**Hand-over note: customer visit, racing school**

The customer teaches beginners to fly racing drones through goggles. They want a 3.5-inch FPV trainer quadcopter: four propellers, a forward camera with a live picture, and a radio link. They expect to take 2,000 a year.

What they need:

- **Size:** it goes into a case slot 240 x 240 mm and 75 mm high, with propellers and battery fitted.
- **Mass:** 300 g at most, ready to fly.
- **Performance:** full thrust of at least five times its weight, and three minutes of practice laps on a pack.
- **Knocks:** beginners hit gates and the ground every day. An arm must bear a 50 N upward knock at its tip. A broken arm must be changed at the field with hand tools and no soldering.
- **Battery:** they own the packs: four lithium cells, 14.8 V, 650 mAh, 58 x 30 x 21 mm, about 78 g, with an XT60 plug. A pupil must be able to change one without tools.
- **Video:** they keep their digital system. The camera is 19 mm wide, with an M2 thread in each side and a 17.5 mm lens. The transmitter is 27 mm square, with M2 holes on a 20 mm square, and has a capped antenna.
- **Camera angle:** the instructor sets it by hand, anywhere from 20 to 45 degrees up, and it must stay there in flight.
- **Visibility:** judges on a raised stand must be able to pick it out at dusk. The lights are switched from the pilot's radio.
- **Range and place:** 200 m, in sports halls and over dry grass, in air up to 35 °C.

The stop switch on the pilot's radio must stop all the propellers.

The designer's answer:

## What the school's use asks for

Two loads size the frame. In flight each rotor pulls up with a few newtons. In a lesson an arm's tip takes 50 N, so the knock governs. The arms must also come off singly, because the school repairs at the field without a soldering iron.

The mass budget is 242 g. A count of the pieces as sized, with all leads, comes nearer 273 g, so I use 0.27 kg, or 2.7 N, for the flight sums.

## Four discs round a narrow body

The propellers are 88.9 mm across. I set the motors 170 mm apart on the diagonal, with the arms 43° from the cross axis. That puts them 124 mm apart across and 116 mm fore and aft. Neighbouring discs clear each other by 27 mm, and the craft measures 213 x 205 mm over them.

A 150 mm diagonal would be handier in the case, but the front discs would cut about 5 mm into the camera mounts. A true 45° cross on 170 mm leaves them only 0.6 mm. At 43° the gap is 2.3 mm, the tightest that the propeller discs have.

The battery hangs underneath on one strap. On top it would cover the roof light and have to come off before the canopy. Underneath, a pupil opens the strap, pulls the plug and leaves everything else alone. But there the pack hangs lowest and would meet the ground bare, so a 2 mm guard plate lies under it. The strap runs through two slots in the guard, which keep it on the craft while the pack is out. The height is 66 mm from the strap to the hood.

## Arms that come off one at a time

A one-piece cross has fewer joints, but one broken arm scraps it and everything must be moved to a new one. I use four separate arms, clamped between a 2 mm main plate and a 1.5 mm clamp plate by two M2 screws each. One shape serves all four corners, because two of them take it turned over.

The sheet is glass-epoxy laminate. Carbon laminate is stiffer and stronger, but it conducts and screens radio. The receiver's small antenna lies on the deck and bare solder joints sit just above it, so an insulating frame suits both. Phenolic laminate insulates too, but it bears only about 100 MPa, and a 4 mm arm of it would break at 69 N on the tip. The glass-epoxy arm breaks at about 117 N at most. It is 3 mm thick and about 20 mm wide at the outer screw:

- Knock: 50 N x 69 mm / (17.9 x 3² / 6 mm³) = 128 MPa, against about 300 MPa for the sheet.
- Flight: 4.5 N x 57 mm over the same section is 10 MPa.
- A 14 mm root would see 193 MPa and break at 78 N.
- At 4 mm thick, the arm's first bending mode would be about 200 Hz by estimate, beside the 210 Hz of hover. At 3 mm it is about 135 Hz.

From there the arm tapers to a neck about 8.5 mm wide, which keeps the knock stress near 110 MPa along most of its length. All three frame pieces and the guard are routed from sheet, which needs no tooling and lets an outline change between batches.

## Motor and propeller

Each rotor is driven directly by a bought 1804 outrunner of 3,500 rpm/V, with a three-blade propeller. By estimate the propeller lifts 4.5 N at 33,000 rpm and takes 0.033 N m.

- Torque constant: 60 / (2π x 3,500) = 0.0027 N m/A, so 15 A gives 0.04 N m for seconds.
- Voltage: 33,000 / 3,500 = 9.4 V of back-EMF, well under the pack's 14.8 V.
- Hover: 0.67 N a rotor needs 33,000 x √(0.67 / 4.5), about 12,700 rpm. Torque falls with the square of speed to 0.005 N m, against 0.016 N m rated.

Two small ball bearings carry the shaft, and a washer and clip under the lower one take the lift. There is no gearing, brake or encoder.

## A canopy that aims the camera

The canopy is a nylon moulding with a 1.4 mm wall. Printing would save the mould, but 2,000 a year of one thin shell suits moulding. The mould opens forward and up, 36° from vertical, so that the undercut chin releases without a slide. Only the side seats at the nose need slides.

The camera hangs between two soft TPU discs, also moulded. Its side screws squeeze them against its case, and friction holds the angle. The camera weighs 8 g and its centre of mass lies within 5 mm of the axis, so at seven times gravity it pulls with 0.003 N m. I expect about 0.02 N m of friction, still to be tested. A slotted bracket would hold more firmly, but it adds parts beside the propellers. The lens meets the canopy at 15° and at 54°, which ends the travel.

An aluminium bar, sawn and tapped, takes the canopy's nose screws. Turned aluminium standoffs carry its tail and the transmitter. A moulded TPU holder on the tail standoffs grips the antenna, so that it bends in a crash.

## Current, heat and leads

Four motors at 15 A draw 60 A for seconds. At 95C the pack gives 0.65 Ah x 95 = 62 A, barely enough, and the XT60 bears 60 A briefly. The school must be asked for its packs' rating. One control board carries the flight controller on top and four motor drives underneath, each beside its own arm. It stands on rubber grommets. A 330 µF capacitor lies behind it.

Motor leads run along the arms, under the light boards, to pads on the board's top edge. The battery lead leaves by the canopy's open left side and is tied flat under the main plate. The camera and roof-light leads have loops, so that the canopy can be lifted while plugged in.

The lights are plain LED boards: blue on each arm, orange on the roof, all facing up toward the stand. One transistor on the control board switches them.

## Building and mending it

Nuts are pressed into the main plate, then the stack screws, nose bar and standoffs go on. The arms are dropped over screws standing in the clamp plate, and this cross is screwed on from below. Motors, control board, lights and radios follow. The canopy comes with its camera fitted and is held by four screws. Propellers, pad, pack and guard go on last.

To change an arm, take off the pack, cut the arm's tape, peel off the light, undo four motor screws and two arm screws, and slide the arm out. At the rear left, first push the battery lead clear of the outer arm screw. The leads stay soldered.

## Check against the brief

The model that follows doesn't have the main fuse named below yet, and that holds up its release.

- **Case slot:** met, 213 x 205 x 66 mm in 240 x 240 x 75 mm.
- **300 g:** met as drawn, on the 242 g budget and on the 273 g count; to be checked with the fuse. The count is over 250 g, a common limit for light drones, so weigh the first craft, and ask the school whether that limit binds it.
- **Thrust:** to be tested. By estimate 4 x 4.5 = 18 N, 6.7 times the weight, or six at 300 g.
- **Three minutes:** to be tested. Four fifths of a pack allows 0.52 Ah x 60 / 3 = 10 A on average; hovering takes about 3 A.
- **50 N knock:** not shown yet. The arm sees 128 MPa against about 300, but the edge of its outer screw hole sees about twice that. The arm, the clamped joint and plates are to be tested, and the arm widened if it cracks.
- **Daily crashes:** missed for hard ones. More than about 117 N on a tip will break an arm where carbon would survive, so the school needs spares. It must be asked whether they will do, or the arm made stronger. An arm should break before the main plate does, but that plate is only 2 mm thick: its bending across the middle window is to be worked out, then tested, and the plate thickened if it is the weaker. The guard takes the knocks from straight below, but the pack's sides and ends are open, so it must be looked over after each crash. A crushed cell can burn, so drop tests must show whether a 2 mm guard is enough or needs walls round the pack; 9 mm of height is still free for a thicker one, and 27 g that it shares with the fuse.
- **Arm change:** met, without soldering, but with fresh tape.
- **Pack change:** met, one strap and one plug.
- **Their pack, camera and transmitter:** met. The strap is sized for the 30 x 21 mm pack, the discs for the 19 mm camera, and the standoffs are on the transmitter's 20 mm square. The antenna's holder fits a 13.5 mm cap; theirs must be measured.
- **Camera angle:** the range is met, 15 to 54° for the 20 to 45° asked. Its grip is to be tested, also once the TPU has crept, and so is the cable, which has only about 1 mm to spare at the steepest tilt.
- **Lights at dusk, 200 m range:** to be tested. Switching from the radio is provided.
- **Radio stop:** to be tested. The switch, or a lost link, turns off all four drives, but through the processor; only pulling the plug cuts the supply. Each drive is therefore set to stop its motor by itself when the processor's commands cease for 0.1 s, and the test must include a halted processor.
- **35 °C air:** to be tested. The control board relies on propeller wash; at high current in still air its chips may overheat. Their heat is to be worked out first, and a heat sink added if needed.
- **Halls and dry grass:** open. A short or a crushed cell could light the grass, so the fuse and the drop tests come first. The propellers are bare, so the school must say how people are kept clear.
- **2,000 a year:** the processes suit it; not costed.

Other weak spots: the arms' first bending mode is about 135 Hz by estimate, below the 210 Hz of hover, so the motors pass through it; if the shaking upsets the gyro, the arm must be reshaped. The centre of mass lies about 4.5 mm behind the rotors' centre; sliding the pack forward would trim some of that, but beyond 2 mm it passes the guard, whose slots must first move back. The main supply has no fuse, so a short could start a fire: one must go into the craft's battery lead, its rating worked out to bear 60 A for seconds and open on a short, and room found for it, as the lead has no straight run to spare.

design.py (build123d, millimetres) builds the pieces and their assembly, and ends with product, the parts list, where each made piece names the folder of its shop programs. Its other words: bodies: what moves as one, the first standing still; joins: how the copies of a body hold; joints: a tree, each at 0 in the pose drawn; holds_by: the pair that keeps a setting, or hand, or load; flexible: thin and springy; stops: copies that meet at the end of a range; cables: drawn only; order: each copy with the way it comes from, and how far; show: about six seconds of the product at work; in_place: wound, tied or threaded where it sits; yearly: how many are made in a year; spec: the ratings, loads, sizes and flows of such a product; drives: what moves each axis; tools: tool points with their payload; balances: it walks, flies, swims or balances. Part 1 of 2:

FILE: design.py
"""3.5-inch FPV trainer quadcopter. The nose points to -y, the craft's left side to +x."""

from functools import cache
from math import atan2, cos, degrees, hypot, radians, sin, tan

from build123d import *


# ---------------------------------------------------------------- layout
WHEELBASE = 170  # motor to motor, across the diagonal
ARM_ANGLE = 43  # from the cross axis
MOTOR_R = WHEELBASE / 2
# Each corner: the arm's heading, the first blade's heading, the sense of rotation from above.
CORNERS = {
    "front left": (-ARM_ANGLE, 29, 1),
    "front right": (180 + ARM_ANGLE, 220, -1),
    "rear right": (180 - ARM_ANGLE, 97, 1),
    "rear left": (ARM_ANGLE, 18, -1),
}
M2, M2_PITCH, M2_CLEAR, M2_CLOSE = 2, 0.4, 2.2, 2.1
M2_NUT_H, M2_LOCK_NUT_H = 1.6, 2.2  # ISO 10511
M2_FLANGE_D, M2_FLANGE_T = 4.7, 0.4
LEAD_IN = 0.3  # on edges and on the mouths of holes

# ---------------------------------------------------------------- battery, strap and pad
BATTERY_W, BATTERY_L, BATTERY_H, BATTERY_FRONT = 30, 58, 21, -24
WRAP_WINDOW_W, WRAP_WINDOW_H, WRAP_T = 19, 11, 0.6  # where the shrink wrap ends
STRAP_W, STRAP_T = 10, 1
BUCKLE_H, BUCKLE_WIRE, BUCKLE_Z = 7, 1.6, 10
PAD_T, PAD_L, PAD_W, PAD_WING_L, PAD_WING_W = 4, 30, 16, 28, 14
GUARD_W, GUARD_L, GUARD_T, GUARD_SLOT_W = 38, 62, 2, 2  # between the strap and the battery
BATTERY_Z = STRAP_T + GUARD_T

# ---------------------------------------------------------------- frame
CLAMP_T, ARM_T, PLATE_T = 1.5, 3, 2
CLAMP_Z = BATTERY_Z + BATTERY_H + PAD_T
ARM_Z = CLAMP_Z + CLAMP_T
ARM_TOP = ARM_Z + ARM_T
DECK = ARM_TOP + PLATE_T  # top of the main plate
ARM_ROOT_W, ARM_ROOT_TO, ARM_NECK_W, ARM_NECK_AT = 14, 19, 8, 72
ARM_WIDEST = 20.5
ARM_PAD_W, ARM_TIP_W, ARM_TIP_AT = 25, 7, 98.5
ARM_SCREWS = (15, 28)  # along the arm
ARM_BUTT = 0.05  # left and right roots stop this short of the centre line
STRAP_WAY = 11  # channel between the front and the rear roots
MOTOR_PCD, MOTOR_RELIEF = 12, 4.5  # motor foot: 4 x M2 on 12
LOBE_AT, LOBE_W = 33, 13  # where the main plate covers the arm roots
PLATE_NOSE_Y, PLATE_NOSE_W, PLATE_WAIST_W = -54, 22, 44
PLATE_BAY_W, PLATE_TAIL_Y, PLATE_TAIL_W = 28, 55, 20
PLATE_WINDOWS = [(-47.5, 13, 7), (0, 12, 12)]  # y, width, length
PLATE_WINDOW_R = 2
PRESS_NUT_HOLE, PRESS_NUT_D, PRESS_NUT_H, PRESS_NUT_SHANK = 3.2, 4.5, 1, 1.5
SEAT_DEPTH, SEAT_PLAY = 0.5, 0.1  # the standoffs and the nose bar stand in seats in the main plate
TIE_Y, TIE_HOLE_X, TIE_W, TIE_T, TIE_HEAD = 37.5, 6.4, 2.5, 1, (5, 4.7, 3.6)  # holds the battery lead flat under the main plate
CLAMP_LOBE_AT, CLAMP_LOBE_W, CLAMP_END_Y, CLAMP_KEYHOLE = 32.5, 10, 22, 5
CLAMP_WINDOW_W, CLAMP_WINDOW_L = 8, 14

# ---------------------------------------------------------------- canopy (z from the deck)
WALL = 1.4
SIDE_DRAFT = 1.5
PULL_TILT = 36  # the mould opens forward and up, along the chin
CANOPY_FOOT, CANOPY_BELT = -1.5, 12.5  # lower edge of the nose; height at which the widths hold
CHIN_FOOT_Y, CHIN_Y, CHIN_Z, FACE_SLOPE, FACE_BEVEL, CHIN_BEVEL = -56.5, -63, 8, 47, 1, 0.5
ROOF = 23.4
# y, half width, height of the shoulder, half width of the roof, height of the roof
CANOPY_ROWS = [
    (-66, 13, 27, 4.5, 31.5),
    (-42, 13, 27, 4.5, 31.5),
    (-32, 13, 24.5, 7.5, 28),
    (-20, 13, 21, 11.2, ROOF),
    (-4, 13.3, 21, 11.5, ROOF),
    (12, 15.6, 21, 13.8, ROOF),
    (26, 16.3, 21, 14.5, ROOF),
    (42, 16.5, 21, 14.7, ROOF),
    (60, 16.5, 21, 14.7, ROOF),
]
SHOULDER_R, INSIDE_R = 2.2, 0.6
WINDOW_W, WINDOW_FROM, WINDOW_CORNER, WINDOW_TO, WINDOW_BEVEL = 20.6, 2.8, 25.5, 29.5, 15  # up the face from the chin
SIDE_OPENING = [(-35, -3), (-33, 5), (-29, 15), (-23, 17.8), (6, 18.8), (16, 8.5), (28.5, 8), (32, 12.3), (47, 13.5), (47, -3)]  # y, z
SILL_W, SILL_T, SILL_FROM = 8, 2.2, 10  # under the lens, along its axis: ends the tilt
SKIRT_END_Y, TAIL_Y, TAIL_W = 44, 56, 18
TRAY_DEPTH, TRAY_PLAY = 0.4, 0.2
LIGHT_WIRE_Y, LIGHT_WIRE_HOLE = -13.5, 3.6
ROOF_SLOT = 1.1  # straight flanks of the roof's holes, on which the mould halves meet
SEAT_X = 13.5  # flat seats for the discs and the nose screws

# ---------------------------------------------------------------- camera and its mount
CAMERA_Y, CAMERA_Z, CAMERA_TILT, TILT_RANGE = -43.5, 15, 25, (15, 54)
CAMERA_W, CAMERA_FRONT, CAMERA_BACK, CAMERA_THREAD = 19, 3, 6, 3.5  # micro camera: 19 wide, M2 each side
LENS_D, LENS_FRONT, LENS_NECK_D, LENS_NECK, GLASS_D = 17.5, 12, 14, 5.5, 12.5
DISC_Y, DISC_Z, DISC_D, DISC_T = -45.5, 12.5, 14.6, 2.5
DISC_OFFSET = hypot(CAMERA_Y - DISC_Y, CAMERA_Z - DISC_Z)  # the screw stands off the disc's centre
DISC_CLOCK = degrees(atan2(CAMERA_Z - DISC_Z, CAMERA_Y - DISC_Y))
SPIGOT_D, SPIGOT_FLATS, SPIGOT_POCKET = 11.2, 8, 4
SPIGOT_GRIP, DISC_SQUEEZE = 0.1, 0.3  # the spigot is this much a side over its hole, and this much short of the camera until the screw draws it in
DISC_SINK_D, DISC_SINK = 3.8, 0.8
NOSE_BAR_Y, NOSE_BAR_L, NOSE_BAR_W, NOSE_BAR_H = -39, 23.5, 5, 4
NOSE_BAR_SCREWS, NOSE_BAR_THREAD = 6, 5
NOSE_SEAT_D, NOSE_SCREW_Z, NOSE_HOLE = 4.6, 2, 2.4
NOSE_SCREW_RISE = 5  # degrees: a straight driver passes over the front arm's light

# ---------------------------------------------------------------- tail
STANDOFF_D, STANDOFF_THREAD = 4, 6
TAIL_POST_X, TAIL_POST_Y, TAIL_POST_L = 6, 51, ROOF - WALL + SEAT_DEPTH
VTX_Y, VTX_HOLES, VTX_W, VTX_H, VTX_POST_L = 34, 20, 27, 6, 12  # transmitter: 4 x M2 on 20 x 20
ANTENNA_Z, ANTENNA_CAP_D, ANTENNA_CAP_Y, ANTENNA_CAP_L = 18, 13.5, 59.5, 15
ANTENNA_STEM_D, ANTENNA_STEM_L, COAX = 3.4, 9, 1.1
UFL_AT, UFL_D, UFL_H, UFL_PLUG_D, UFL_PLUG_H, UFL_CRIMP = (5, 4), 2, 1.25, 2.6, 2, 3  # U.FL socket on top of the transmitter, and its plug
CUP_D, CUP_Y, CUP_L = 17, 57.5, 6
CUP_GRIP, CUP_RING, CUP_RING_AT = 0.3, 0.2, 2.6  # the bores are this much under the cap and the stem; the cup has a gripping ring
SLEEVE_D, SLEEVE_BORE, HOLDER_WEB, HOLDER_NECK_D = 6.6, 4.2, 1.6, 6.4

# ---------------------------------------------------------------- electronics
STACK_HOLES, STACK_TURN = 25.5, 45  # control board: 25.5 x 25.5, one corner forward
BOARD_W, BOARD_REACH, BOARD_T, BOARD_HOLE = 42, 22, 1.6, 3  # across the edges that face the arms; from the centre to a cut corner
GROMMET_D, GROMMET_LOW, GROMMET_HIGH = 4.5, 4.4, 1.5
BOARD_Z = DECK + PRESS_NUT_H + GROMMET_LOW
BATTERY_TAB_W, BATTERY_TAB_TO, USB_TAB_W, USB_TAB_TO = 20.4, 32, 11, 26  # at the front corner, under the canopy, and at the right corner
BATTERY_HOLE, MOTOR_PAD_HOLE, THIN_PAD_HOLE = 2, 1, 0.7  # plated: the battery lead goes into its holes, the other leads lie on top of their pads
EDGE_PAD_AT, MOTOR_PAD_PITCH = 19.1, 6.5  # the same along each edge
MOTOR_PADS = [(EDGE_PAD_AT, j * MOTOR_PAD_PITCH) for j in (-1, 0, 1)]
LAMP_PADS = {"+": (EDGE_PAD_AT + 0.5, MOTOR_PAD_PITCH / 2), "-": (EDGE_PAD_AT + 0.5, -MOTOR_PAD_PITCH / 2)}
BATTERY_PADS, BATTERY_PAD_D = {"+": (0.4, -29.2), "-": (7.3, -29.2)}, 4.4  # in the craft's x and y
CAPACITOR_PADS = {"+": (3.3, 20.4), "-": (-3.3, 20.4)}  # in the craft's x and y
VIDEO_SOCKET, RADIO_SOCKET, ROOF_SOCKET, SOCKET_H = (12.8, 1.2), (4.6, 12.8), (-12.8, -5.6), 2.9  # JST SH with 6, 4 and 2 pins
CAPACITOR_D, CAPACITOR_L, CAPACITOR_Y, CAPACITOR_PITCH = 10, 12, 31.5, 5
CLAMP_AT, CLAMP_BASE, CLAMP_DROP, CAMERA_WIRE = (-6.5, -13), 6, 1.6, 1.2  # holds the camera's cable under the roof
RECEIVER_W, RECEIVER_H, RECEIVER_Y, TAPE_T = 10, 3, 42.8, 1
XT60_W, XT60_H, XT60_L, XT60_NOSE, XT60_PITCH, XT60_KEY = 15.6, 8.1, 8.2, 7.6, 7.2, 2  # XT60 plug
XT60_SHEATH = 5  # covers the solder cups of each half
PLUG_AT, PLUG_TURN, PLUG_SLANT = (-14, 67.5, 21.5), 21, 10  # hangs on its leads behind the battery, with room for fingers round both halves
BALANCE_Z, BALANCE_PLUG = 8, (14.8, 4, 7.5)  # balance plug: JST XH, five poles

# ---------------------------------------------------------------- lights
LIGHT_T = 0.8
ARM_LIGHT_AT, ARM_LIGHT_L, ARM_LIGHT_W = 37, 31, (11.6, 7.4)
LIGHT_PAD_L, LIGHT_PAD_W, LIGHT_PAD_T = 26, 2, 1.5  # a strip of foam tape under each edge; the motor leads run between them
ARM_LIGHT_PADS = {"+": (1.5, 2.6), "-": (1.5, -2.6)}
ARM_LIGHT_LAMPS, ARM_LIGHT_TIP_LAMP = [(9.8, 2.9), (14.6, 2.5), (19.4, 2.2), (24.2, 1.9)], 28.6  # along, and to each side
WRAP_TAPE_T, LAMP_ROOM = 0.25, 1
SLEEVE_FROM, SLEEVE_FLARE_TO, SLEEVE_FLARE = 33.5, 49, 2.5  # the wrap rises toward the body, over the leads that climb to the control board
BAND_AT, BAND_W, BAND_T, BAND_H = 68.2, 3, 0.5, 2.8
MOTOR_WIRE, THIN_WIRE, BATTERY_WIRE = 1.3, 0.8, 3  # 24, 30 and 16 AWG in silicone
ROOF_LIGHT_ROWS = [(-18, 10.2), (-4, 10.6), (12, 12.8), (26, 13.5), (38, 13.6)]  # y, half width
ROOF_LAMP_ROWS, ROOF_LAMP_COLUMNS, ROOF_LAMP_MARGIN = 11, 5, 2.7
ROOF_LIGHT_PADS = 0.8  # each side of the centre line, underneath
ROOF_TAPE_Y, ROOF_TAPE_L, ROOF_TAPE_W, ROOF_TAPE_T = 13, 46, 19, 0.5  # foam tape behind the leads' hole; it lets the nylon swell under the board

# ---------------------------------------------------------------- motor 1804 (z from the arm)
BELL_D, BELL_FROM, BELL_RIM, BELL_SHOULDER, PROP_SEAT, PROP_SEAT_D = 22.4, 3.8, 9.4, 10.8, 12.3, 9
BELL_CEILING, SPOKES, SPOKE_W = 10.2, 6, 1.5
FOOT_H, FOOT_D, FOOT_LOBE = 2.4, 10.5, 4.2
TUBE_D, TUBE_H = 6.6, 9.3
BEARING_D, BEARING_H, BEARING_RACE = 5, 2.5, 3  # MR52: 2 x 5 x 2.5
BEARING_Z = (1.4, TUBE_H - BEARING_H)
SHAFT_D, SHAFT_END_D, SHAFT_END_L = 2, 1.5, 5
WASHER_T, CLIP_T, CLIP_D = 0.3, 0.4, 4
STATOR_D, STATOR_H, STATOR_Z, TEETH, TOOTH_W = 18, 4, 4.6, 12, 1.4
COIL_FROM, COIL_TO, COIL_OVER = 4.4, 8.1, 1.1
POLES, AIR_GAP, MAGNET_T, MAGNET_H, MAGNET_ARC = 14, 0.2, 1.1, 4.7, 21
MAGNET_Z = STATOR_Z + (STATOR_H - MAGNET_H) / 2
RING_BORE = STATOR_D + 2 * (AIR_GAP + MAGNET_T)

# ---------------------------------------------------------------- propeller
PROP_D, BLADES = 88.9, 3
HUB_D, HUB_H, HUB_SCREWS, HUB_HOLE = 10, 5, 5, 2.1  # T-mount: 1.5 bore, 2 x M2, 5 apart
HUB_POCKET_D, HUB_POCKET_DEPTH, HUB_POCKET_AT = 2.4, 3.6, 2.7
BLADE_Z, BLADE_CAMBER, TRAILING_EDGE = 2.25, 0.04, 0.25
BLADE_STATIONS = (0, 0.03, 0.12, 0.33, 0.66, 1)  # of the chord, from the nose
# radius, chord, blade angle, sweep of the mid chord, thickness
BLADE_ROWS = [
    (3.6, 5, 33, 0, 1.8),
    (6.5, 6.6, 32, 0, 1.6),
    (10, 9, 28, 0, 1.45),
    (15, 11, 24, 0, 1.3),
    (20, 11, 23, 0.1, 1.15),
    (26, 9.8, 21, 0.3, 1),
    (33, 7.8, 17, 0.4, 0.8),
    (39, 6, 15, 0.3, 0.65),
    (42.5, 4.4, 14, 0, 0.55),
    (PROP_D / 2, 2.4, 13, -0.5, 0.45),
]

UP = (Align.CENTER, Align.CENTER, Align.MIN)
DOWN = (Align.CENTER, Align.CENTER, Align.MAX)


# ================================================================ helpers
def turned(x, y, angle):
    """The point (x, y) turned about the origin."""
    a = radians(angle)
    return x * cos(a) - y * sin(a), x * sin(a) + y * cos(a)


def on_arm(along, across=0):
    """A point of the rear left arm, in plan."""
    return turned(along, across, ARM_ANGLE)


def arm_edge(across, x=None, y=None):
    """Where a line beside the rear left arm's axis reaches that x or y."""
    slope, rise = tan(radians(ARM_ANGLE)), across / cos(radians(ARM_ANGLE))
    return (x, x * slope + rise) if y is None else ((y - rise) / slope, y)


def on_board(x, y):
    """A point of the craft's plan, in the control board's own x and y."""
    return turned(x, y, -STACK_TURN)


def fourfold(x, y):
    return [(x, y), (-x, y), (-x, -y), (x, -y)]


def rounded_outline(corners):
    """A face from corners (x, y, radius)."""
    with BuildSketch() as outline:
        with BuildLine():
            Polyline(*[c[:2] for c in corners], close=True)
        make_face()
        for x, y, radius in corners:
            if radius:
                fillet(outline.vertices().sort_by_distance((x, y, 0))[0], radius)
    return outline.sketch


def both_sides(corners):
    """The corners of the +x side, from front to rear, and their mirror images."""
    return corners + [(-x, y, radius) for x, y, radius in reversed(corners) if x]


def blended(rows, at):
    """The row at any place, on a curve through the rows that never overshoots them."""
    rates = [[(v - u) / (b[0] - a[0]) for u, v in zip(a, b)] for a, b in zip(rows, rows[1:])]
    inner = [[2 * p * q / (p + q) if p * q > 0 else 0 for p, q in zip(a, b)] for a, b in zip(rates, rates[1:])]
    slopes = [rates[0], *inner, rates[-1]]
    k = min(sum(row[0] <= at for row in rows[1:]), len(rows) - 2)
    step = rows[k + 1][0] - rows[k][0]
    t = (at - rows[k][0]) / step
    return [
        (1 + 2 * t) * (1 - t) ** 2 * a + t * (1 - t) ** 2 * step * p + t * t * (3 - 2 * t) * b + t * t * (t - 1) * step * q
        for a, b, p, q in zip(rows[k], rows[k + 1], slopes[k], slopes[k + 1])
    ]


ARM_SCREW_PLACES = [p for along in ARM_SCREWS for p in fourfold(*on_arm(along))]
BOARD_HOLES = fourfold(STACK_HOLES / 2, STACK_HOLES / 2)
STACK_PLACES = [turned(x, y, STACK_TURN) for x, y in BOARD_HOLES]
VTX_PLACES = [(x, VTX_Y + y) for x, y in fourfold(VTX_HOLES / 2, VTX_HOLES / 2)]
TAIL_PLACES = [(side * TAIL_POST_X, TAIL_POST_Y) for side in (1, -1)]
NOSE_PLACES = [(side * NOSE_BAR_SCREWS / 2, NOSE_BAR_Y) for side in (1, -1)]
MOTOR_HOLES = [turned(MOTOR_PCD / 2, 0, 45 + 90 * k) for k in range(4)]
POST_PLACES = TAIL_PLACES + VTX_PLACES
TIE_CORES = [TIE_HOLE_X + TIE_T / 2 + k * BATTERY_WIRE for k in (0.5, 1.5)]
NOSE_SCREW_AXES = [Plane((side * SEAT_X, NOSE_BAR_Y, NOSE_SCREW_Z), z_dir=(side, 0, tan(radians(NOSE_SCREW_RISE)))) for side in (1, -1)]  # z from the deck
NOSE_BAR_SEAT = Pos(0, NOSE_BAR_Y, -SEAT_DEPTH)
HUB_HOLES = [(side * HUB_SCREWS / 2, 0) for side in (1, -1)]


# ================================================================ frame
def laminate(outline, thickness):
    """A routed blank, with both its edges bevelled."""
    with BuildPart() as blank:
        extrude(outline, thickness, dir=(0, 0, 1))
        chamfer(blank.edges().group_by(Axis.Z)[0] + blank.edges().group_by(Axis.Z)[-1], LEAD_IN)
    return blank.part


def led_in_hole(d, depth):
    """A hole up from z = 0, with a lead-in at each mouth."""
    with BuildPart() as hole:
        with BuildSketch(Plane.XZ):
            Polygon((0, 0), (d / 2 + LEAD_IN, 0), (d / 2, LEAD_IN), (d / 2, depth - LEAD_IN), (d / 2 + LEAD_IN, depth), (0, depth), align=None)
        revolve(axis=Axis.Z)
    return hole.part


def arm_outline():
    """Apart from the motor pad, widest at the outer screw, where it is bent most."""
    root = [arm_edge(ARM_ROOT_W / 2, x=ARM_BUTT), (ARM_BUTT, STRAP_WAY / 2), arm_edge(-ARM_ROOT_W / 2, y=STRAP_WAY / 2)]
    side = [(ARM_ROOT_TO, ARM_ROOT_W / 2, 4), (ARM_SCREWS[1], ARM_WIDEST / 2, 8), (ARM_NECK_AT, ARM_NECK_W / 2, 6), (MOTOR_R, ARM_PAD_W / 2, 4), (ARM_TIP_AT, ARM_TIP_W / 2, 2)]
    return rounded_outline([(*turned(x, y, -ARM_ANGLE), 1) for x, y in root] + [(x, -y, r) for x, y, r in side] + side[::-1])


def make_arm():
    """Lies along x, the fibres' way, from the craft's centre. The two other corners take it turned over."""
    with BuildPart() as arm:
        add(laminate(arm_outline(), ARM_T))
        with Locations(*[(along, 0) for along in ARM_SCREWS]):
            add(led_in_hole(M2_CLOSE, ARM_T), mode=Mode.SUBTRACT)
        with Locations((MOTOR_R, 0)):
            Hole(MOTOR_RELIEF / 2)
            with Locations(*MOTOR_HOLES):
                Hole(M2_CLEAR / 2)
    return arm.part


def main_plate_outline():
    lobe = [(*on_arm(LOBE_AT, -LOBE_W / 2), 4), (*on_arm(LOBE_AT, LOBE_W / 2), 4)]
    waist = (*arm_edge(-LOBE_W / 2, x=PLATE_WAIST_W / 2), 3)
    front = [(PLATE_NOSE_W / 2, PLATE_NOSE_Y, 3), (PLATE_NOSE_W / 2, -lobe[1][1], 4), *[(x, -y, r) for x, y, r in (*lobe[::-1], waist)]]
    rear = [waist, *lobe, (PLATE_BAY_W / 2, lobe[1][1], 2), (PLATE_BAY_W / 2, SKIRT_END_Y + 2, 5), (PLATE_TAIL_W / 2, PLATE_TAIL_Y, 3)]
    return rounded_outline(both_sides(front + rear))


def make_main_plate():
    with BuildPart() as plate:
        add(laminate(main_plate_outline(), PLATE_T))
        with BuildSketch():
            for y, width, length in PLATE_WINDOWS:
                with Locations((0, y)):
                    RectangleRounded(width, length, PLATE_WINDOW_R)
        extrude(amount=PLATE_T, mode=Mode.SUBTRACT)
        with Locations(*ARM_SCREW_PLACES, *STACK_PLACES, (TIE_HOLE_X, TIE_Y)):
            add(led_in_hole(PRESS_NUT_HOLE, PLATE_T), mode=Mode.SUBTRACT)
        with Locations(*[(x, y, PLATE_T) for x, y in POST_PLACES]):
            CounterBoreHole(M2_CLEAR / 2, (STANDOFF_D + SEAT_PLAY) / 2, SEAT_DEPTH)
        with Locations((0, NOSE_BAR_Y, PLATE_T)):
            Box(NOSE_BAR_L, NOSE_BAR_W + SEAT_PLAY, SEAT_DEPTH, align=DOWN, mode=Mode.SUBTRACT)
        with Locations(*NOSE_PLACES):
            Hole(M2_CLEAR / 2)
    return plate.part


def clamp_plate_outline():
    quarter = [
        (*arm_edge(-CLAMP_LOBE_W / 2, x=BATTERY_W / 2), 2),
        (*on_arm(CLAMP_LOBE_AT, -CLAMP_LOBE_W / 2), 4),
        (*on_arm(CLAMP_LOBE_AT, CLAMP_LOBE_W / 2), 4),
        (*arm_edge(CLAMP_LOBE_W / 2, y=CLAMP_END_Y - 4), 2),
        (CLAMP_KEYHOLE, CLAMP_END_Y + 1, 4),
    ]
    return rounded_outline(both_sides([(x, -y, r) for x, y, r in quarter[::-1]] + quarter))


def make_clamp_plate():
    """Clamps the arm roots from below; the strap runs over its waist."""
    with BuildPart() as plate:
        add(laminate(clamp_plate_outline(), CLAMP_T))
        with BuildSketch():
            RectangleRounded(CLAMP_WINDOW_W, CLAMP_WINDOW_L, PLATE_WINDOW_R)
        extrude(amount=CLAMP_T, mode=Mode.SUBTRACT)
        with Locations(*ARM_SCREW_PLACES):
            Hole(M2_CLEAR / 2)
        with Locations(*STACK_PLACES[::2]):  # a key reaches the front and the rear stack screw
            Hole(CLAMP_KEYHOLE / 2)
    return plate.part


PAD_QUARTER = [(PAD_WING_L / 2, PAD_WING_W / 2, 2), (PAD_W / 2, PAD_WING_W / 2, 2), (PAD_W / 2, PAD_L / 2, 2)]
PAD_CORNERS = both_sides([(x, -y, r) for x, y, r in PAD_QUARTER[::-1]] + PAD_QUARTER)


def make_battery_pad():
    """A cross that leaves every screw free for its key, and holds the battery off their heads."""
    with BuildPart() as pad:
        extrude(rounded_outline(PAD_CORNERS), PAD_T, dir=(0, 0, 1))
    return pad.part


def make_battery_guard():
    """Lies under the battery; the strap runs through its slots and keeps it on the craft."""
    with BuildSketch() as outline:
        with Locations((0, BATTERY_FRONT + BATTERY_L / 2)):
            RectangleRounded(GUARD_W, GUARD_L, 4)
        with Locations(*[(side * (BATTERY_W + STRAP_T) / 2, 0) for side in (1, -1)]):
            SlotCenterToCenter(STRAP_W + 0.4, GUARD_SLOT_W, rotation=90, mode=Mode.SUBTRACT)
    return laminate(outline.sketch, GUARD_T)


def standoff(length, thread):
    with BuildPart() as post:
        Cylinder(STANDOFF_D / 2, length, align=UP)
        chamfer(post.edges().filter_by(GeomType.CIRCLE), LEAD_IN)
        Cylinder(M2 / 2, thread, align=UP, mode=Mode.SUBTRACT)
        with Locations((0, 0, length)):
            Cylinder(M2 / 2, thread, align=DOWN, mode=Mode.SUBTRACT)
    return post.part


def make_tail_standoff():
    return standoff(TAIL_POST_L, STANDOFF_THREAD)


def make_transmitter_standoff():
    return standoff(VTX_POST_L, VTX_POST_L)  # tapped through


def make_nose_bar():
    """Screwed across the main plate; the canopy's nose screws go into its ends."""
    with BuildPart() as bar:
        Box(NOSE_BAR_L, NOSE_BAR_W, NOSE_BAR_H, align=UP)
        with Locations(*[(x, 0) for x, _ in NOSE_PLACES]):
            Hole(M2 / 2)
        with Locations(*[NOSE_BAR_SEAT.inverse() * axis.location for axis in NOSE_SCREW_AXES]):
            Hole(M2 / 2, SEAT_X - NOSE_BAR_L / 2 + NOSE_BAR_THREAD)
    return bar.part


# ================================================================ canopy
PULL = Vector(0, -sin(radians(PULL_TILT)), cos(radians(PULL_TILT)))
FACE = Plane((0, CHIN_Y, CHIN_Z), x_dir=(1, 0, 0), z_dir=(0, -sin(radians(FACE_SLOPE)), cos(radians(FACE_SLOPE))))
CHIN = Plane((0, CHIN_Y, CHIN_Z), x_dir=(1, 0, 0), z_dir=(0, CANOPY_FOOT - CHIN_Z, CHIN_Y - CHIN_FOOT_Y))


def canopy_section(y, inset, foot):
    """Leaning sides, bevelled shoulders and a flat roof, inset from the outer skin."""
    _, half, shoulder, roof_half, roof = blended(CANOPY_ROWS, y)
    lean = tan(radians(SIDE_DRAFT))
    bevel = atan2(roof - shoulder, half - roof_half)
    shoulder -= inset * tan(radians(45) - bevel / 2)
    side = [
        (half - inset + (CANOPY_BELT - foot) * lean, y, foot),
        (half - inset + (CANOPY_BELT - shoulder) * lean, y, shoulder),
        (roof_half - inset * tan(bevel / 2), y, roof - inset),
    ]
    with BuildLine() as section:
        FilletPolyline(*side, *[(-x, y, z) for x, y, z in side[::-1]], radius=SHOULDER_R - inset)
        Line((-side[0][0], y, foot), side[0])
    return section.wire()


@cache
def canopy_form(inset=0, foot=CANOPY_FOOT):
    """The solid within the outer skin or, inset by the wall, the room under it."""
    first, last, count = CANOPY_ROWS[0][0], CANOPY_ROWS[-1][0], 21
    sections = [canopy_section(first + (last - first) * k / count, inset, foot) for k in range(count + 1)]
    with BuildPart() as form:
        add(Solid.make_loft(sections))
        split(bisect_by=FACE.offset(-inset), keep=Keep.BOTTOM)
        if not inset:
            rim = form.faces().filter_by(FACE)[0].edges()
            chamfer([e for e in rim if e.bounding_box().max.Z > CHIN_Z and e.center().Y > first + 0.1], FACE_BEVEL)
        split(bisect_by=CHIN.offset(-inset), keep=Keep.BOTTOM)
        if not inset:
            for side in (1, -1):  # the face's bevel runs on down the chin's edges
                corner = form.faces().filter_by(CHIN)[0].edges().sort_by(Axis((0, 0, 0), (side, 0, 0)))[-1]
                out = (CHIN.z_dir + Vector(side, 0, 0)).cross(corner % 0).cross(corner % 0).normalized()
                split(bisect_by=Plane(corner @ 0, z_dir=out).offset(CHIN_BEVEL), keep=Keep.TOP)
        else:
            front = form.faces().filter_by(FACE)[0].edges() + form.faces().filter_by(CHIN)[0].edges()
            fillet({e for e in front if e.center().Z > foot + 0.1}, INSIDE_R)
    return form.part


def lens_window():
    """Round below, gabled above, and bevelled all round."""
    def outline(grow):
        half, centre = WINDOW_W / 2 + grow, WINDOW_FROM + WINDOW_W / 2
        with BuildSketch() as shape:
            with BuildLine():
                FilletPolyline((half, centre), (half, WINDOW_CORNER + grow / 2), (0, WINDOW_TO + grow), (-half, WINDOW_CORNER + grow / 2), (-half, centre), radius=5 + grow)
                ThreePointArc((-half, centre), (0, centre - half), (half, centre))
            make_face()
        return shape.face()

    flare = tan(radians(WINDOW_BEVEL))
    with BuildPart() as window:
        loft([FACE.offset(depth) * outline((depth + WALL) * flare) for depth in (-WALL - 0.3, 1)], ruled=True)
    return window.part


def lens_sill():
    """A ledge inside the window, on which the lens lies at its lowest tilt."""
    lowest = Pos(0, CAMERA_Y, CAMERA_Z) * Rot(90 - TILT_RANGE[0], 0, 0)
    with BuildPart() as sill:
        with Locations(lowest * Pos(0, -LENS_D / 2, SILL_FROM)):
            Box(SILL_W, SILL_T, LENS_FRONT, align=(Align.CENTER, Align.MAX, Align.MIN))
        split(bisect_by=FACE.offset(-WALL / 4), keep=Keep.BOTTOM)
    return sill.part


def canopy_openings(reach=25):
    """What the shell lacks, out to that reach: the open sides over the control board, and the tail beyond the roof."""
    with BuildPart() as openings:
        side = rounded_outline([(y, z, 3 if CANOPY_FOOT < z and y < SKIRT_END_Y else 0) for y, z in SIDE_OPENING])
        extrude(Plane.YZ * side, reach, both=True)
        half = CANOPY_ROWS[-1][1] + 1
        tail = rounded_outline(both_sides([(TAIL_W / 2, TAIL_Y, 5), (half, SKIRT_END_Y - 1, 0), (reach, SKIRT_END_Y - 1, 0), (reach, TAIL_Y + reach, 0)]))
        extrude(Plane.XY.offset(CANOPY_FOOT - 2) * tail, ROOF + 10, dir=(0, 0, 1))
        with Locations(Plane((0, TAIL_Y, ROOF - WALL), x_dir=(1, 0, 0), z_dir=PULL)):  # bevels the roof's end along the pull, for the gate
            Box(2 * half, 2 * WALL, 4 * WALL, align=(Align.CENTER, Align.MIN, Align.CENTER))
    return openings.part


def roof_light_outline(grow=0):
    side = [(half + grow, y) for y, half in ROOF_LIGHT_ROWS]
    side[0], side[-1] = (side[0][0], side[0][1] - grow), (side[-1][0], side[-1][1] + grow)
    radii = [2 + grow, *[60] * (len(side) - 2), 2 + grow]
    return rounded_outline(both_sides([(x, y, r) for (x, y), r in zip(side, radii)]))


def light_tray():
    """A shallow seat for the roof light, its walls sloped to leave the mould."""
    with BuildPart() as tray:
        loft([Plane.XY.offset(ROOF - TRAY_DEPTH + rise) * roof_light_outline(TRAY_PLAY + rise).face() for rise in (0, 1)], ruled=True)
    return tray.part


def spigot_outline(grow=0):
    """Round, with two flats that key the disc to the canopy."""
    with BuildSketch() as outline:
        Circle(SPIGOT_D / 2 + grow)
        Rectangle(2 * SPIGOT_D, SPIGOT_FLATS + 2 * grow, mode=Mode.INTERSECT)
    return outline.sketch


def nose_seats():
    with BuildPart() as seats:
        with BuildSketch(Plane.YZ):
            with Locations((NOSE_BAR_Y, NOSE_SCREW_Z)):
                Circle(NOSE_SEAT_D / 2)
        extrude(amount=SEAT_X + 1, both=True)
        for axis in NOSE_SCREW_AXES:  # square to the screws
            split(bisect_by=axis, keep=Keep.BOTTOM)
        with BuildSketch(Plane.YZ):
            with Locations((DISC_Y, DISC_Z)):
                Circle(DISC_D / 2)
        extrude(amount=SEAT_X, both=True)
    return seats.part


def nose_holes(reach=SEAT_X + 1):
    with BuildPart() as holes:
        with BuildSketch(Plane.YZ):
            with Locations(Location((DISC_Y, DISC_Z), DISC_CLOCK)):
                add(spigot_outline())
            with Locations((NOSE_BAR_Y, NOSE_SCREW_Z)):
                Circle(NOSE_HOLE / 2)
        extrude(amount=reach, both=True)
    return holes.part


def roof_holes():
    with BuildPart() as holes:
        with BuildSketch(Plane.XY.offset(ROOF - WALL - 0.3)):
            with Locations(*TAIL_PLACES):
                SlotCenterToCenter(ROOF_SLOT, M2_CLEAR, rotation=90)
            with Locations((0, LIGHT_WIRE_Y)):
                RectangleRounded(LIGHT_WIRE_HOLE, ROOF_SLOT + 2, 1)
        extrude(amount=WALL + 0.6)
    return holes.part


def make_canopy():
    with BuildPart() as canopy:
        add(canopy_form())
        add(nose_seats())
        add(canopy_form(WALL, CANOPY_FOOT - 1), mode=Mode.SUBTRACT)
        for cut in (canopy_openings(), lens_window(), light_tray(), nose_holes(), roof_holes()):
            add(cut, mode=Mode.SUBTRACT)
        add(lens_sill())
    return canopy.part


def make_camera_mount():
    """One of two soft discs: the screw squeezes the flange onto the canopy, and then the spigot onto the camera."""
    reach = SEAT_X - DISC_SQUEEZE - CAMERA_W / 2
    with BuildPart() as disc:
        Cylinder(DISC_D / 2, DISC_T, align=UP)
        chamfer(disc.edges().filter_by(GeomType.CIRCLE).sort_by(Axis.Z)[-1], 0.4)
        extrude(spigot_outline(SPIGOT_GRIP), -reach, taper=0.6)
        chamfer(disc.edges().group_by(Axis.Z)[0], LEAD_IN)
        with Locations((-SPIGOT_POCKET / 4, 0, -reach)):
            Cone(SPIGOT_POCKET / 2, SPIGOT_POCKET / 2 - 0.1, reach, align=UP, mode=Mode.SUBTRACT)
        with Locations((DISC_OFFSET, 0, DISC_T)):
            CounterBoreHole(M2_CLEAR / 2, DISC_SINK_D / 2, DISC_SINK)
    return disc.part


def cup_bore(length):
    """The room for the antenna's cap, along z, with the groove that leaves the gripping ring."""
    radius = (ANTENNA_CAP_D - CUP_GRIP) / 2
    ring = [(radius, CUP_RING_AT - 3 * CUP_RING), (radius - CUP_RING, CUP_RING_AT), (radius, CUP_RING_AT + 3 * CUP_RING)]
    with BuildPart() as bore:
        with BuildSketch(Plane.XZ):
            Polygon((0, 0), (radius, 0), *ring, (radius, length), (0, length), align=None)
        revolve(axis=Axis.Z)
    return bore.part


def make_antenna_holder():
    """Two sleeves on the tail standoffs, and a neck and cup that grip the antenna's stem and cap. The origin is between the sleeves."""
    along = Plane((0, 0, ANTENNA_Z), x_dir=(1, 0, 0), z_dir=(0, 1, 0))
    with BuildPart() as holder:
        with BuildSketch(Plane.XY.offset(ANTENNA_Z), mode=Mode.PRIVATE) as sleeves:
            with Locations(*[(x, 0) for x, _ in TAIL_PLACES]):
                Circle(SLEEVE_D / 2)
            Rectangle(2 * TAIL_POST_X, HOLDER_WEB + 0.4)
        extrude(sleeves.sketch, ROOF - WALL - ANTENNA_Z, taper=1)
        extrude(sleeves.sketch, -ANTENNA_Z, taper=0.6)
        with Locations(along):
            Cylinder(HOLDER_NECK_D / 2, CUP_Y - TAIL_POST_Y + 1, align=UP)
        with BuildSketch(Plane.XY.offset(ANTENNA_Z)):
            front, rear, lean = CUP_Y - TAIL_POST_Y, CUP_Y + CUP_L - TAIL_POST_Y, 0.2
            Polygon((0, front), (CUP_D / 2 - 1, front + lean), (CUP_D / 2, front + 1.2), (CUP_D / 2, rear - lean), (0, rear), align=None)
        revolve(axis=Axis(along.origin, along.z_dir))
        with Locations(along.offset(ANTENNA_CAP_Y - TAIL_POST_Y)):
            add(cup_bore(CUP_L), mode=Mode.SUBTRACT)
            Cylinder((ANTENNA_STEM_D - CUP_GRIP) / 2, 2 * CUP_L, align=DOWN, mode=Mode.SUBTRACT)
        with Locations(*[(x, 0) for x, _ in TAIL_PLACES]):
            add(led_in_hole(SLEEVE_BORE, ROOF - WALL), mode=Mode.SUBTRACT)
    return holder.part


# ================================================================ bought: propellers
def blade_line(row, station, side=0):
    """A point of an aerofoil: station is 0 at the round nose and 1 at the trailing edge, side 1 above and -1 below."""
    radius, chord, angle, sweep, thickness = row
    ahead = (0.5 - station) * chord
    height = BLADE_Z + ahead * sin(radians(angle)) + 4 * station * (1 - station) * BLADE_CAMBER * chord
    depth = TRAILING_EDGE * station + (thickness - TRAILING_EDGE / 3) * 1.5 * abs(3 * station) ** 0.5 * (1 - station)  # thickest at a third
    return radius, sweep + ahead * cos(radians(angle)), height + side * depth / 2


@cache
def blade():
    sections = []
    for row in BLADE_ROWS:
        with BuildLine() as section:
            for side in (1, -1):
                points = [Vector(blade_line(row, station, side)) for station in BLADE_STATIONS]
                Spline(*points, tangents=[(0, 0, side), points[-1] - Vector(blade_line(row, 0.99, side))])
            Line(blade_line(row, 1, 1), blade_line(row, 1, -1))
        sections.append(section.wire())
    return Solid.make_loft(sections)


def make_propeller_ccw():
    with BuildPart() as propeller:
        Cone(HUB_D / 2, HUB_D / 2 - 0.1, HUB_H, align=UP)
        with PolarLocations(0, BLADES):
            add(blade())
        Hole(SHAFT_END_D / 2 + 0.025)
        with Locations(*HUB_HOLES):
            Hole(HUB_HOLE / 2)
        with Locations((0, HUB_POCKET_AT), (0, -HUB_POCKET_AT)):
            Cone(HUB_POCKET_D / 2, HUB_POCKET_D / 2 - 0.1, HUB_POCKET_DEPTH, align=UP, mode=Mode.SUBTRACT)
    return propeller.part


def make_propeller_cw():
    with BuildPart() as propeller:
        add(mirror(make_propeller_ccw(), Plane.XZ, mode=Mode.PRIVATE))
    return propeller.part


# ================================================================ circuit boards
def control_board_outline():
    """A square with cut corners, a tab for the battery lead and the shunt, and one for the USB socket."""
    def slant(across):
        return BOARD_W / 2 / cos(radians(STACK_TURN)) - across

    cut, battery, usb = slant(BOARD_REACH), BATTERY_TAB_W / 2, USB_TAB_W / 2
    left = [(battery, -BATTERY_TAB_TO, 2), (battery, -slant(battery), 1.5), (BOARD_REACH, -cut, 2), (BOARD_REACH, cut, 2), (cut, BOARD_REACH, 2)]
    tab = [(-slant(usb), usb, 1), (-USB_TAB_TO, usb, 0.8)]
    right = [(-cut, BOARD_REACH, 2), *tab, *[(x, -y, r) for x, y, r in tab[::-1]], *[(-x, y, r) for x, y, r in left[1::-1]]]
    return rounded_outline([(*on_board(x, y), radius) for x, y, radius in left + right])


def make_control_board():
    """Flight controller on top, four motor drives underneath; every lead is soldered on its top side."""
    with BuildPart() as board:
        extrude(control_board_outline(), BOARD_T, dir=(0, 0, 1))
        with Locations(*BOARD_HOLES):
            Hole(BOARD_HOLE / 2)
        for pads, size in ((BATTERY_PADS, BATTERY_HOLE), (CAPACITOR_PADS, THIN_PAD_HOLE)):
            with Locations(*[on_board(*pad) for pad in pads.values()]):
                Hole(size / 2)
        for places, size in ((MOTOR_PADS, MOTOR_PAD_HOLE), (LAMP_PADS.values(), THIN_PAD_HOLE)):
            with PolarLocations(0, len(CORNERS)), Locations(*places):
                Hole(size / 2)
    return board.part


def arm_light_outline():
    wide, narrow = (w / 2 for w in ARM_LIGHT_W)
    return rounded_outline([(0, -wide, 1), (ARM_LIGHT_L, -narrow, 1), (ARM_LIGHT_L, narrow, 1), (0, wide, 1)])


def make_arm_light():
    """Carries nine blue lamps, in two rows that close toward the motor."""
    with BuildPart() as board:
        extrude(arm_light_outline(), LIGHT_T, dir=(0, 0, 1))
    return board.part


def make_roof_light():
    with BuildPart() as board:
        extrude(roof_light_outline(), LIGHT_T, dir=(0, 0, 1))
    return board.part


# ================================================================ bought: the motor
def ring(outer, inner, height, z=0):
    with BuildPart() as part:
        with BuildSketch(Plane.XY.offset(z)):
            Circle(outer / 2)
            Circle(inner / 2, mode=Mode.SUBTRACT)
        extrude(amount=height)
    return part.part


def make_motor_base():
    with BuildPart() as base:
        with BuildSketch():
            Circle(FOOT_D / 2)
            for angle in (45, -45):
                SlotCenterToCenter(MOTOR_PCD, FOOT_LOBE, rotation=angle)
            with Locations(*MOTOR_HOLES):
                Circle(M2 / 2, mode=Mode.SUBTRACT)
        extrude(amount=FOOT_H)
        Cylinder(TUBE_D / 2, TUBE_H, align=UP)
        Cylinder(TUBE_D / 2 + 0.5, STATOR_Z, align=UP)  # shoulder for the stator
        Hole(BEARING_D / 2 - 0.4)
        Cylinder(BEARING_D / 2, BEARING_Z[0] + BEARING_H, align=UP, mode=Mode.SUBTRACT)
        with Locations((0, 0, BEARING_Z[1])):
            Cylinder(BEARING_D / 2, BEARING_H, align=UP, mode=Mode.SUBTRACT)
    return base.part


def make_motor_stator():
    with BuildPart() as stator:
        with BuildSketch(Plane.XY.offset(STATOR_Z)):
            Circle(STATOR_D / 2)
            Circle(COIL_TO + 0.3, mode=Mode.SUBTRACT)
            with PolarLocations(STATOR_D / 2, TEETH, 180 / TEETH):
                Rectangle(2, 1, mode=Mode.SUBTRACT)  # slot mouths
            with PolarLocations(0, TEETH):
                Rectangle(COIL_TO + 0.5, TOOTH_W, align=(Align.MIN, Align.CENTER))
            Circle(COIL_FROM - 0.2)
            Circle(TUBE_D / 2, mode=Mode.SUBTRACT)
        extrude(amount=STATOR_H)
    return stator.part


def make_motor_winding():
    spread = tan(radians(180 / TEETH - 1.5))
    with BuildPart() as coil:
        with BuildSketch(Plane.XY.offset(STATOR_Z - COIL_OVER)):
            Polygon(*[(x, side * x * spread) for x, side in ((COIL_FROM, -1), (COIL_TO, -1), (COIL_TO, 1), (COIL_FROM, 1))], align=None)
        extrude(amount=STATOR_H + 2 * COIL_OVER)
        chamfer([e for e in coil.edges() if e.bounding_box().size.X > 1], COIL_OVER / 2)
        with Locations((0, 0, STATOR_Z)):
            Box(STATOR_D, TOOTH_W, STATOR_H, align=UP, mode=Mode.SUBTRACT)
    with BuildPart() as winding:
        add(ring(2 * COIL_FROM + 1.4, 2 * COIL_FROM + 0.2, 0.7, STATOR_Z - COIL_OVER - 0.3))  # links from coil to coil
        with PolarLocations(0, TEETH):
            add(coil.part)
    return winding.part


def make_motor_bell():
    rim, seat = BELL_D / 2, PROP_SEAT_D / 2
    with BuildPart() as bell:
        with BuildSketch(Plane.XZ):
            Polygon(
                (SHAFT_D / 2, TUBE_H), (BEARING_RACE / 2, TUBE_H), (BEARING_RACE / 2, BELL_CEILING), (rim - 1.4, BELL_CEILING),
                (rim - 1.4, MAGNET_Z + MAGNET_H), (RING_BORE / 2, MAGNET_Z + MAGNET_H), (RING_BORE / 2, BELL_RIM), (rim, BELL_RIM),
                (rim, BELL_CEILING), (rim - 0.7, BELL_SHOULDER), (seat, PROP_SEAT), (SHAFT_D / 2, PROP_SEAT), align=None,
            )
        revolve(axis=Axis.Z)
        with BuildSketch(Plane.XY.offset(BELL_RIM)) as windows:
            Circle(rim - 1.5)
            Circle(seat + 0.2, mode=Mode.SUBTRACT)
            with PolarLocations(rim / 2, SPOKES):
                Rectangle(rim, SPOKE_W, mode=Mode.SUBTRACT)
            fillet(windows.vertices(), 0.8)
        extrude(amount=PROP_SEAT, mode=Mode.SUBTRACT)
        with Locations(*HUB_HOLES):
            Hole(M2 / 2)
    return bell.part


def make_motor_flux_ring():
    return ring(BELL_D, RING_BORE, BELL_RIM - BELL_FROM, BELL_FROM)


def make_motor_magnet():
    with BuildPart() as magnet:
        with BuildSketch(Plane.XZ):
            with Locations((RING_BORE / 2, MAGNET_Z)):
                Rectangle(MAGNET_T, MAGNET_H, align=(Align.MAX, Align.MIN))
        revolve(axis=Axis.Z, revolution_arc=MAGNET_ARC)
    return magnet.part


def make_motor_shaft():
    groove = BEARING_Z[0] - WASHER_T - CLIP_T
    with BuildPart() as shaft:
        with Locations((0, 0, groove - 0.5)):
            Cylinder(SHAFT_D / 2, PROP_SEAT - groove + 0.5, align=UP)
        with Locations((0, 0, PROP_SEAT)):
            Cylinder(SHAFT_END_D / 2, SHAFT_END_L, align=UP)
        chamfer(shaft.edges().group_by(Axis.Z)[-1], 0.2)
        add(ring(SHAFT_D + 1, SHAFT_END_D, CLIP_T, groove), mode=Mode.SUBTRACT)
    return shaft.part


def make_bearing_outer_ring():
    return ring(BEARING_D, BEARING_RACE + 0.1, BEARING_H)  # with balls and shields


def make_bearing_inner_ring():
    return ring(BEARING_RACE, SHAFT_D, BEARING_H)


def make_motor_washer():
    return ring(BEARING_RACE, SHAFT_D, WASHER_T, BEARING_Z[0] - WASHER_T)


def make_motor_clip():
    with BuildPart() as clip:
        add(ring(CLIP_D, SHAFT_END_D, CLIP_T, BEARING_Z[0] - WASHER_T - CLIP_T))
        Box(CLIP_D, SHAFT_END_D - 0.2, TUBE_H, align=(Align.MIN, Align.CENTER, Align.MIN), mode=Mode.SUBTRACT)
    return clip.part


# ================================================================ bought: camera, radios, battery
def make_camera():
    """Looks along z; the side screws lie on x."""
    with BuildPart() as camera:
        with BuildSketch(Plane.XY.offset(-CAMERA_BACK)):
            RectangleRounded(CAMERA_W, CAMERA_W, 2)
        extrude(amount=CAMERA_BACK + CAMERA_FRONT)
        chamfer(camera.faces().sort_by(Axis.Z)[0].edges(), 1.5)
        for side in (1, -1):
            with Locations(Plane((side * CAMERA_W / 2, 0, 0), z_dir=(side, 0, 0))):
                Hole(M2 / 2, CAMERA_THREAD)
    return camera.part


def make_camera_lens():
    rim, glass = LENS_D / 2, GLASS_D / 2
    with BuildPart() as lens:
        with BuildSketch(Plane.XZ):
            Polygon(
                (0, CAMERA_FRONT), (LENS_NECK_D / 2, CAMERA_FRONT), (LENS_NECK_D / 2, LENS_NECK), (rim, LENS_NECK + 1),
                (rim, LENS_FRONT - 0.5), (rim - 0.5, LENS_FRONT), (rim - 1.2, LENS_FRONT), (rim - 1.4, LENS_FRONT - 0.6),
                (glass + 0.5, LENS_FRONT - 0.6), (glass, LENS_FRONT - 1), (glass, LENS_FRONT - 2), (0, LENS_FRONT - 2), align=None,
            )
        revolve(axis=Axis.Z)
    return lens.part


def make_lens_glass():
    with BuildPart() as glass:
        with BuildSketch(Plane.XZ):
            with BuildLine():
                Polyline((0, LENS_FRONT - 0.2), (0, LENS_FRONT - 2), (GLASS_D / 2, LENS_FRONT - 2), (GLASS_D / 2, LENS_FRONT - 1.4))
                TangentArc((0, LENS_FRONT - 0.2), (GLASS_D / 2, LENS_FRONT - 1.4), tangent=(1, 0))
            make_face()
        revolve(axis=Axis.Z)
    return glass.part


def make_video_transmitter():
    with BuildPart() as unit:
        with BuildSketch():
            RectangleRounded(VTX_W, VTX_W, (VTX_W - VTX_HOLES) / 2)
        extrude(amount=VTX_H)
        with BuildSketch(Plane.XY.offset(VTX_H)):  # cooling grooves in the shield
            with Locations((-UFL_AT[0] / 2, 0)), GridLocations(2.6, 0, 4, 1):
                Rectangle(1.2, VTX_W)
        extrude(amount=-1, mode=Mode.SUBTRACT)
        with Locations((*UFL_AT, VTX_H)):
            Cylinder(UFL_D / 2, UFL_H, align=UP)
        with Locations(*[(x, y - VTX_Y) for x, y in VTX_PLACES]):
            Hole(M2_CLEAR / 2)
    return unit.part


def make_video_antenna():
    """Along z, from the foot of its cap."""
    with BuildPart() as antenna:
        Cylinder(ANTENNA_CAP_D / 2, ANTENNA_CAP_L, align=UP)
        fillet(antenna.edges().sort_by(Axis.Z)[-1], 3)
        Cylinder(ANTENNA_STEM_D / 2, ANTENNA_STEM_L, align=DOWN)
        chamfer(antenna.edges().sort_by(Axis.Z)[0], 2 * LEAD_IN)
    return antenna.part


def make_antenna_plug():
    """Pressed down over the transmitter's socket; the coaxial cable leaves toward -y."""
    with BuildPart() as plug:
        Cylinder(UFL_PLUG_D / 2, UFL_PLUG_H, align=UP)
        with Locations((0, 0, UFL_PLUG_H)):
            Box(COAX + 0.3, UFL_CRIMP, COAX + 0.3, align=(Align.CENTER, Align.MAX, Align.MAX))
        Cylinder(UFL_D / 2 - 0.02, UFL_H, align=UP, mode=Mode.SUBTRACT)
    return plug.part


def make_receiver():
    with BuildPart() as receiver:
        Box(RECEIVER_W, RECEIVER_W, RECEIVER_H, align=UP)
        fillet(receiver.edges().filter_by(Axis.Z), 1)
        with Locations((0, RECEIVER_W / 4, RECEIVER_H)):
            Box(3, 3, 3, align=UP)  # ceramic antenna
    return receiver.part


def make_receiver_tape():
    with BuildPart() as tape:
        Box(RECEIVER_W, RECEIVER_W, TAPE_T, align=UP)
    return tape.part


def make_capacitor():
    with BuildPart() as can:
        Cylinder(CAPACITOR_D / 2, CAPACITOR_L)
        fillet(can.edges().filter_by(GeomType.CIRCLE), 0.6)
    return can.part


def make_battery():
    with BuildPart() as pack:
        Box(BATTERY_W, BATTERY_L, BATTERY_H, align=(Align.CENTER, Align.MIN, Align.MIN))
        fillet(pack.edges(), 1.2)
        with BuildSketch(Plane.XZ):
            with Locations((0, BATTERY_H / 2)):
                RectangleRounded(WRAP_WINDOW_W, WRAP_WINDOW_H, 4.5)
        extrude(amount=-WRAP_T, mode=Mode.SUBTRACT)
    return pack.part

def make_battery_plug():
    """The XT60 half on the battery, along x, its nose at x > 0."""
    with BuildPart() as plug:
        Box(XT60_L, XT60_W, XT60_H, align=(Align.MAX, Align.CENTER, Align.CENTER))
        Box(XT60_NOSE, XT60_W - 1.8, XT60_H - 1.8, align=(Align.MIN, Align.CENTER, Align.CENTER))
        with Locations((-XT60_L, 0)):
            Box(XT60_SHEATH, XT60_W - 0.6, XT60_H - 0.6, align=(Align.MAX, Align.CENTER, Align.CENTER))
        chamfer(plug.edges().filter_by(Axis.X).filter_by(lambda e: e.center().Y > 0), XT60_KEY)
    return plug.part


def make_lead_plug():
    """The XT60 half on the craft's lead."""
    with BuildPart() as plug:
        Box(XT60_L + XT60_NOSE, XT60_W, XT60_H, align=(Align.MIN, Align.CENTER, Align.CENTER))
        with Locations((XT60_L + XT60_NOSE, 0)):
            Box(XT60_SHEATH, XT60_W - 0.6, XT60_H - 0.6, align=(Align.MIN, Align.CENTER, Align.CENTER))
        chamfer(plug.edges().filter_by(Axis.X).filter_by(lambda e: e.center().Y > 0), XT60_KEY)
        add(scale(make_battery_plug(), (1, 0.995, 0.99), about=(0, 0, 0), mode=Mode.PRIVATE), mode=Mode.SUBTRACT)  # grips the other half
    return plug.part


def make_balance_plug():
    with BuildPart() as plug:
        Box(*BALANCE_PLUG, align=(Align.CENTER, Align.MIN, Align.CENTER))
        with BuildSketch(Plane.XY.offset(-BALANCE_PLUG[2] / 2)):
            with Locations((0, BALANCE_PLUG[1] / 2)), GridLocations(2.5, 0, 5, 1):
                Rectangle(1, 1)
        extrude(amount=3, mode=Mode.SUBTRACT)
    return plug.part


def make_battery_strap():
    inside = ARM_Z - STRAP_T
    with BuildPart() as strap:
        with BuildSketch(Plane.XZ):
            with Locations((0, STRAP_T + inside / 2)):
                RectangleRounded(BATTERY_W + 2 * STRAP_T, inside + 2 * STRAP_T, STRAP_T + 0.1)
                Rectangle(BATTERY_W, inside, mode=Mode.SUBTRACT)
        extrude(amount=STRAP_W / 2, both=True)
    return strap.part


def make_strap_buckle():
    with BuildPart() as buckle:
        with BuildSketch(Plane.YZ):
            RectangleRounded(STRAP_W + 2 * BUCKLE_WIRE, BUCKLE_H + BUCKLE_WIRE, 2.5)
            RectangleRounded(STRAP_W, BUCKLE_H - BUCKLE_WIRE, 1, mode=Mode.SUBTRACT)
        extrude(amount=BUCKLE_WIRE)
        fillet(buckle.edges().filter_by(lambda e: e.bounding_box().size.X < 0.1), 0.6)
    return buckle.part


def arm_half_width(along):
    return ARM_NECK_W / 2 + (ARM_WIDEST - ARM_NECK_W) / 2 * (ARM_NECK_AT - along) / (ARM_NECK_AT - ARM_SCREWS[1])


def light_half_width(along):
    return (ARM_LIGHT_W[0] + (ARM_LIGHT_W[1] - ARM_LIGHT_W[0]) * (along - ARM_LIGHT_AT) / ARM_LIGHT_L) / 2


def make_light_pad():
    with BuildPart() as pad:
        Box(LIGHT_PAD_L, LIGHT_PAD_W, LIGHT_PAD_T, align=UP)
    return pad.part


def make_roof_tape():
    with BuildPart() as tape:
        Box(ROOF_TAPE_W, ROOF_TAPE_L, ROOF_TAPE_T, align=UP)
    return tape.part


def make_light_sleeve():
    """Two layers of clear tape, wound round the arm, the leads and the light; z from the arm's top."""
    def section(along, flare, grow):
        arm, board, top = arm_half_width(along) + grow, light_half_width(along) + grow, LIGHT_PAD_T + LIGHT_T
        side = [(arm, -ARM_T - grow), (arm, grow / 2), (board + 0.1, top + flare / 2 + grow / 2), (board - 1, top + LAMP_ROOM + flare + grow)]
        return Plane.YZ.offset(along) * rounded_outline(both_sides([(y, z, 0) for y, z in side])).face()

    rows = [(SLEEVE_FROM, SLEEVE_FLARE), (SLEEVE_FLARE_TO, 0), (ARM_LIGHT_AT + ARM_LIGHT_L, 0)]
    with BuildPart() as sleeve:
        for grow, mode in ((WRAP_TAPE_T, Mode.ADD), (0, Mode.SUBTRACT)):
            loft([section(along, flare, grow) for along, flare in rows], ruled=True, mode=mode)
    return sleeve.part


def make_lead_band():
    """Cloth tape round the arm's neck and the motor leads; z from the arm's top."""
    half = arm_half_width(BAND_AT)
    with BuildPart() as band:
        with BuildSketch(Plane.YZ):
            add(rounded_outline(both_sides([(half + BAND_T, -ARM_T - BAND_T, BAND_T), (half + BAND_T, BAND_H + BAND_T, 2 + BAND_T)])))
            add(rounded_outline(both_sides([(half, -ARM_T, 0), (half, BAND_H, 2)])), mode=Mode.SUBTRACT)
        extrude(amount=BAND_W)
    return band.part


def make_cable_tie():
    """Through the main plate and round its edge; it draws the battery lead's two cores against the flat underside. z from the arm's top."""
    inner, edge, reach = TIE_HOLE_X + TIE_T / 2, PLATE_BAY_W / 2, TIE_CORES[1] + BATTERY_WIRE / 2
    loop = [(inner, PLATE_T), (inner, -BATTERY_WIRE), (reach, -BATTERY_WIRE), (edge, 0), (edge, PLATE_T)]
    with BuildPart() as tie:
        with BuildSketch(Plane.XZ):
            inside = Polygon(*loop, align=None)
            offset(amount=TIE_T)
            add(inside, mode=Mode.SUBTRACT)
        extrude(amount=TIE_W / 2, both=True)
        with Locations((TIE_HOLE_X + TIE_HEAD[0] / 2, 0, PLATE_T)):
            Box(*TIE_HEAD, align=UP)
    return tie.part


def make_cable_clamp():
    """Hangs from z = 0; the cable snaps into it along y."""
    with BuildPart() as clamp:
        Box(CLAMP_BASE, CLAMP_BASE, CLAMP_DROP / 2, align=DOWN)
        with BuildSketch(Plane.XZ):
            with Locations((0, -CLAMP_DROP)):
                Circle(CAMERA_WIRE + 0.1)
                Circle(CAMERA_WIRE / 2, mode=Mode.SUBTRACT)
                Rectangle(CAMERA_WIRE * 2 / 3, CLAMP_DROP, align=(Align.CENTER, Align.MAX), mode=Mode.SUBTRACT)
        extrude(amount=CLAMP_BASE / 4, both=True)
    return clamp.part


def make_grommet():
    """z = 0 is the board's underside."""
    with BuildPart() as grommet:
        with Locations((0, 0, -GROMMET_LOW)):
            Cylinder(GROMMET_D / 2, GROMMET_LOW + BOARD_T + GROMMET_HIGH, align=UP)
        fillet(grommet.edges().filter_by(GeomType.CIRCLE), 0.5)
        add(ring(GROMMET_D + 1, BOARD_HOLE, BOARD_T), mode=Mode.SUBTRACT)
        Hole(M2 / 2)
    return grommet.part
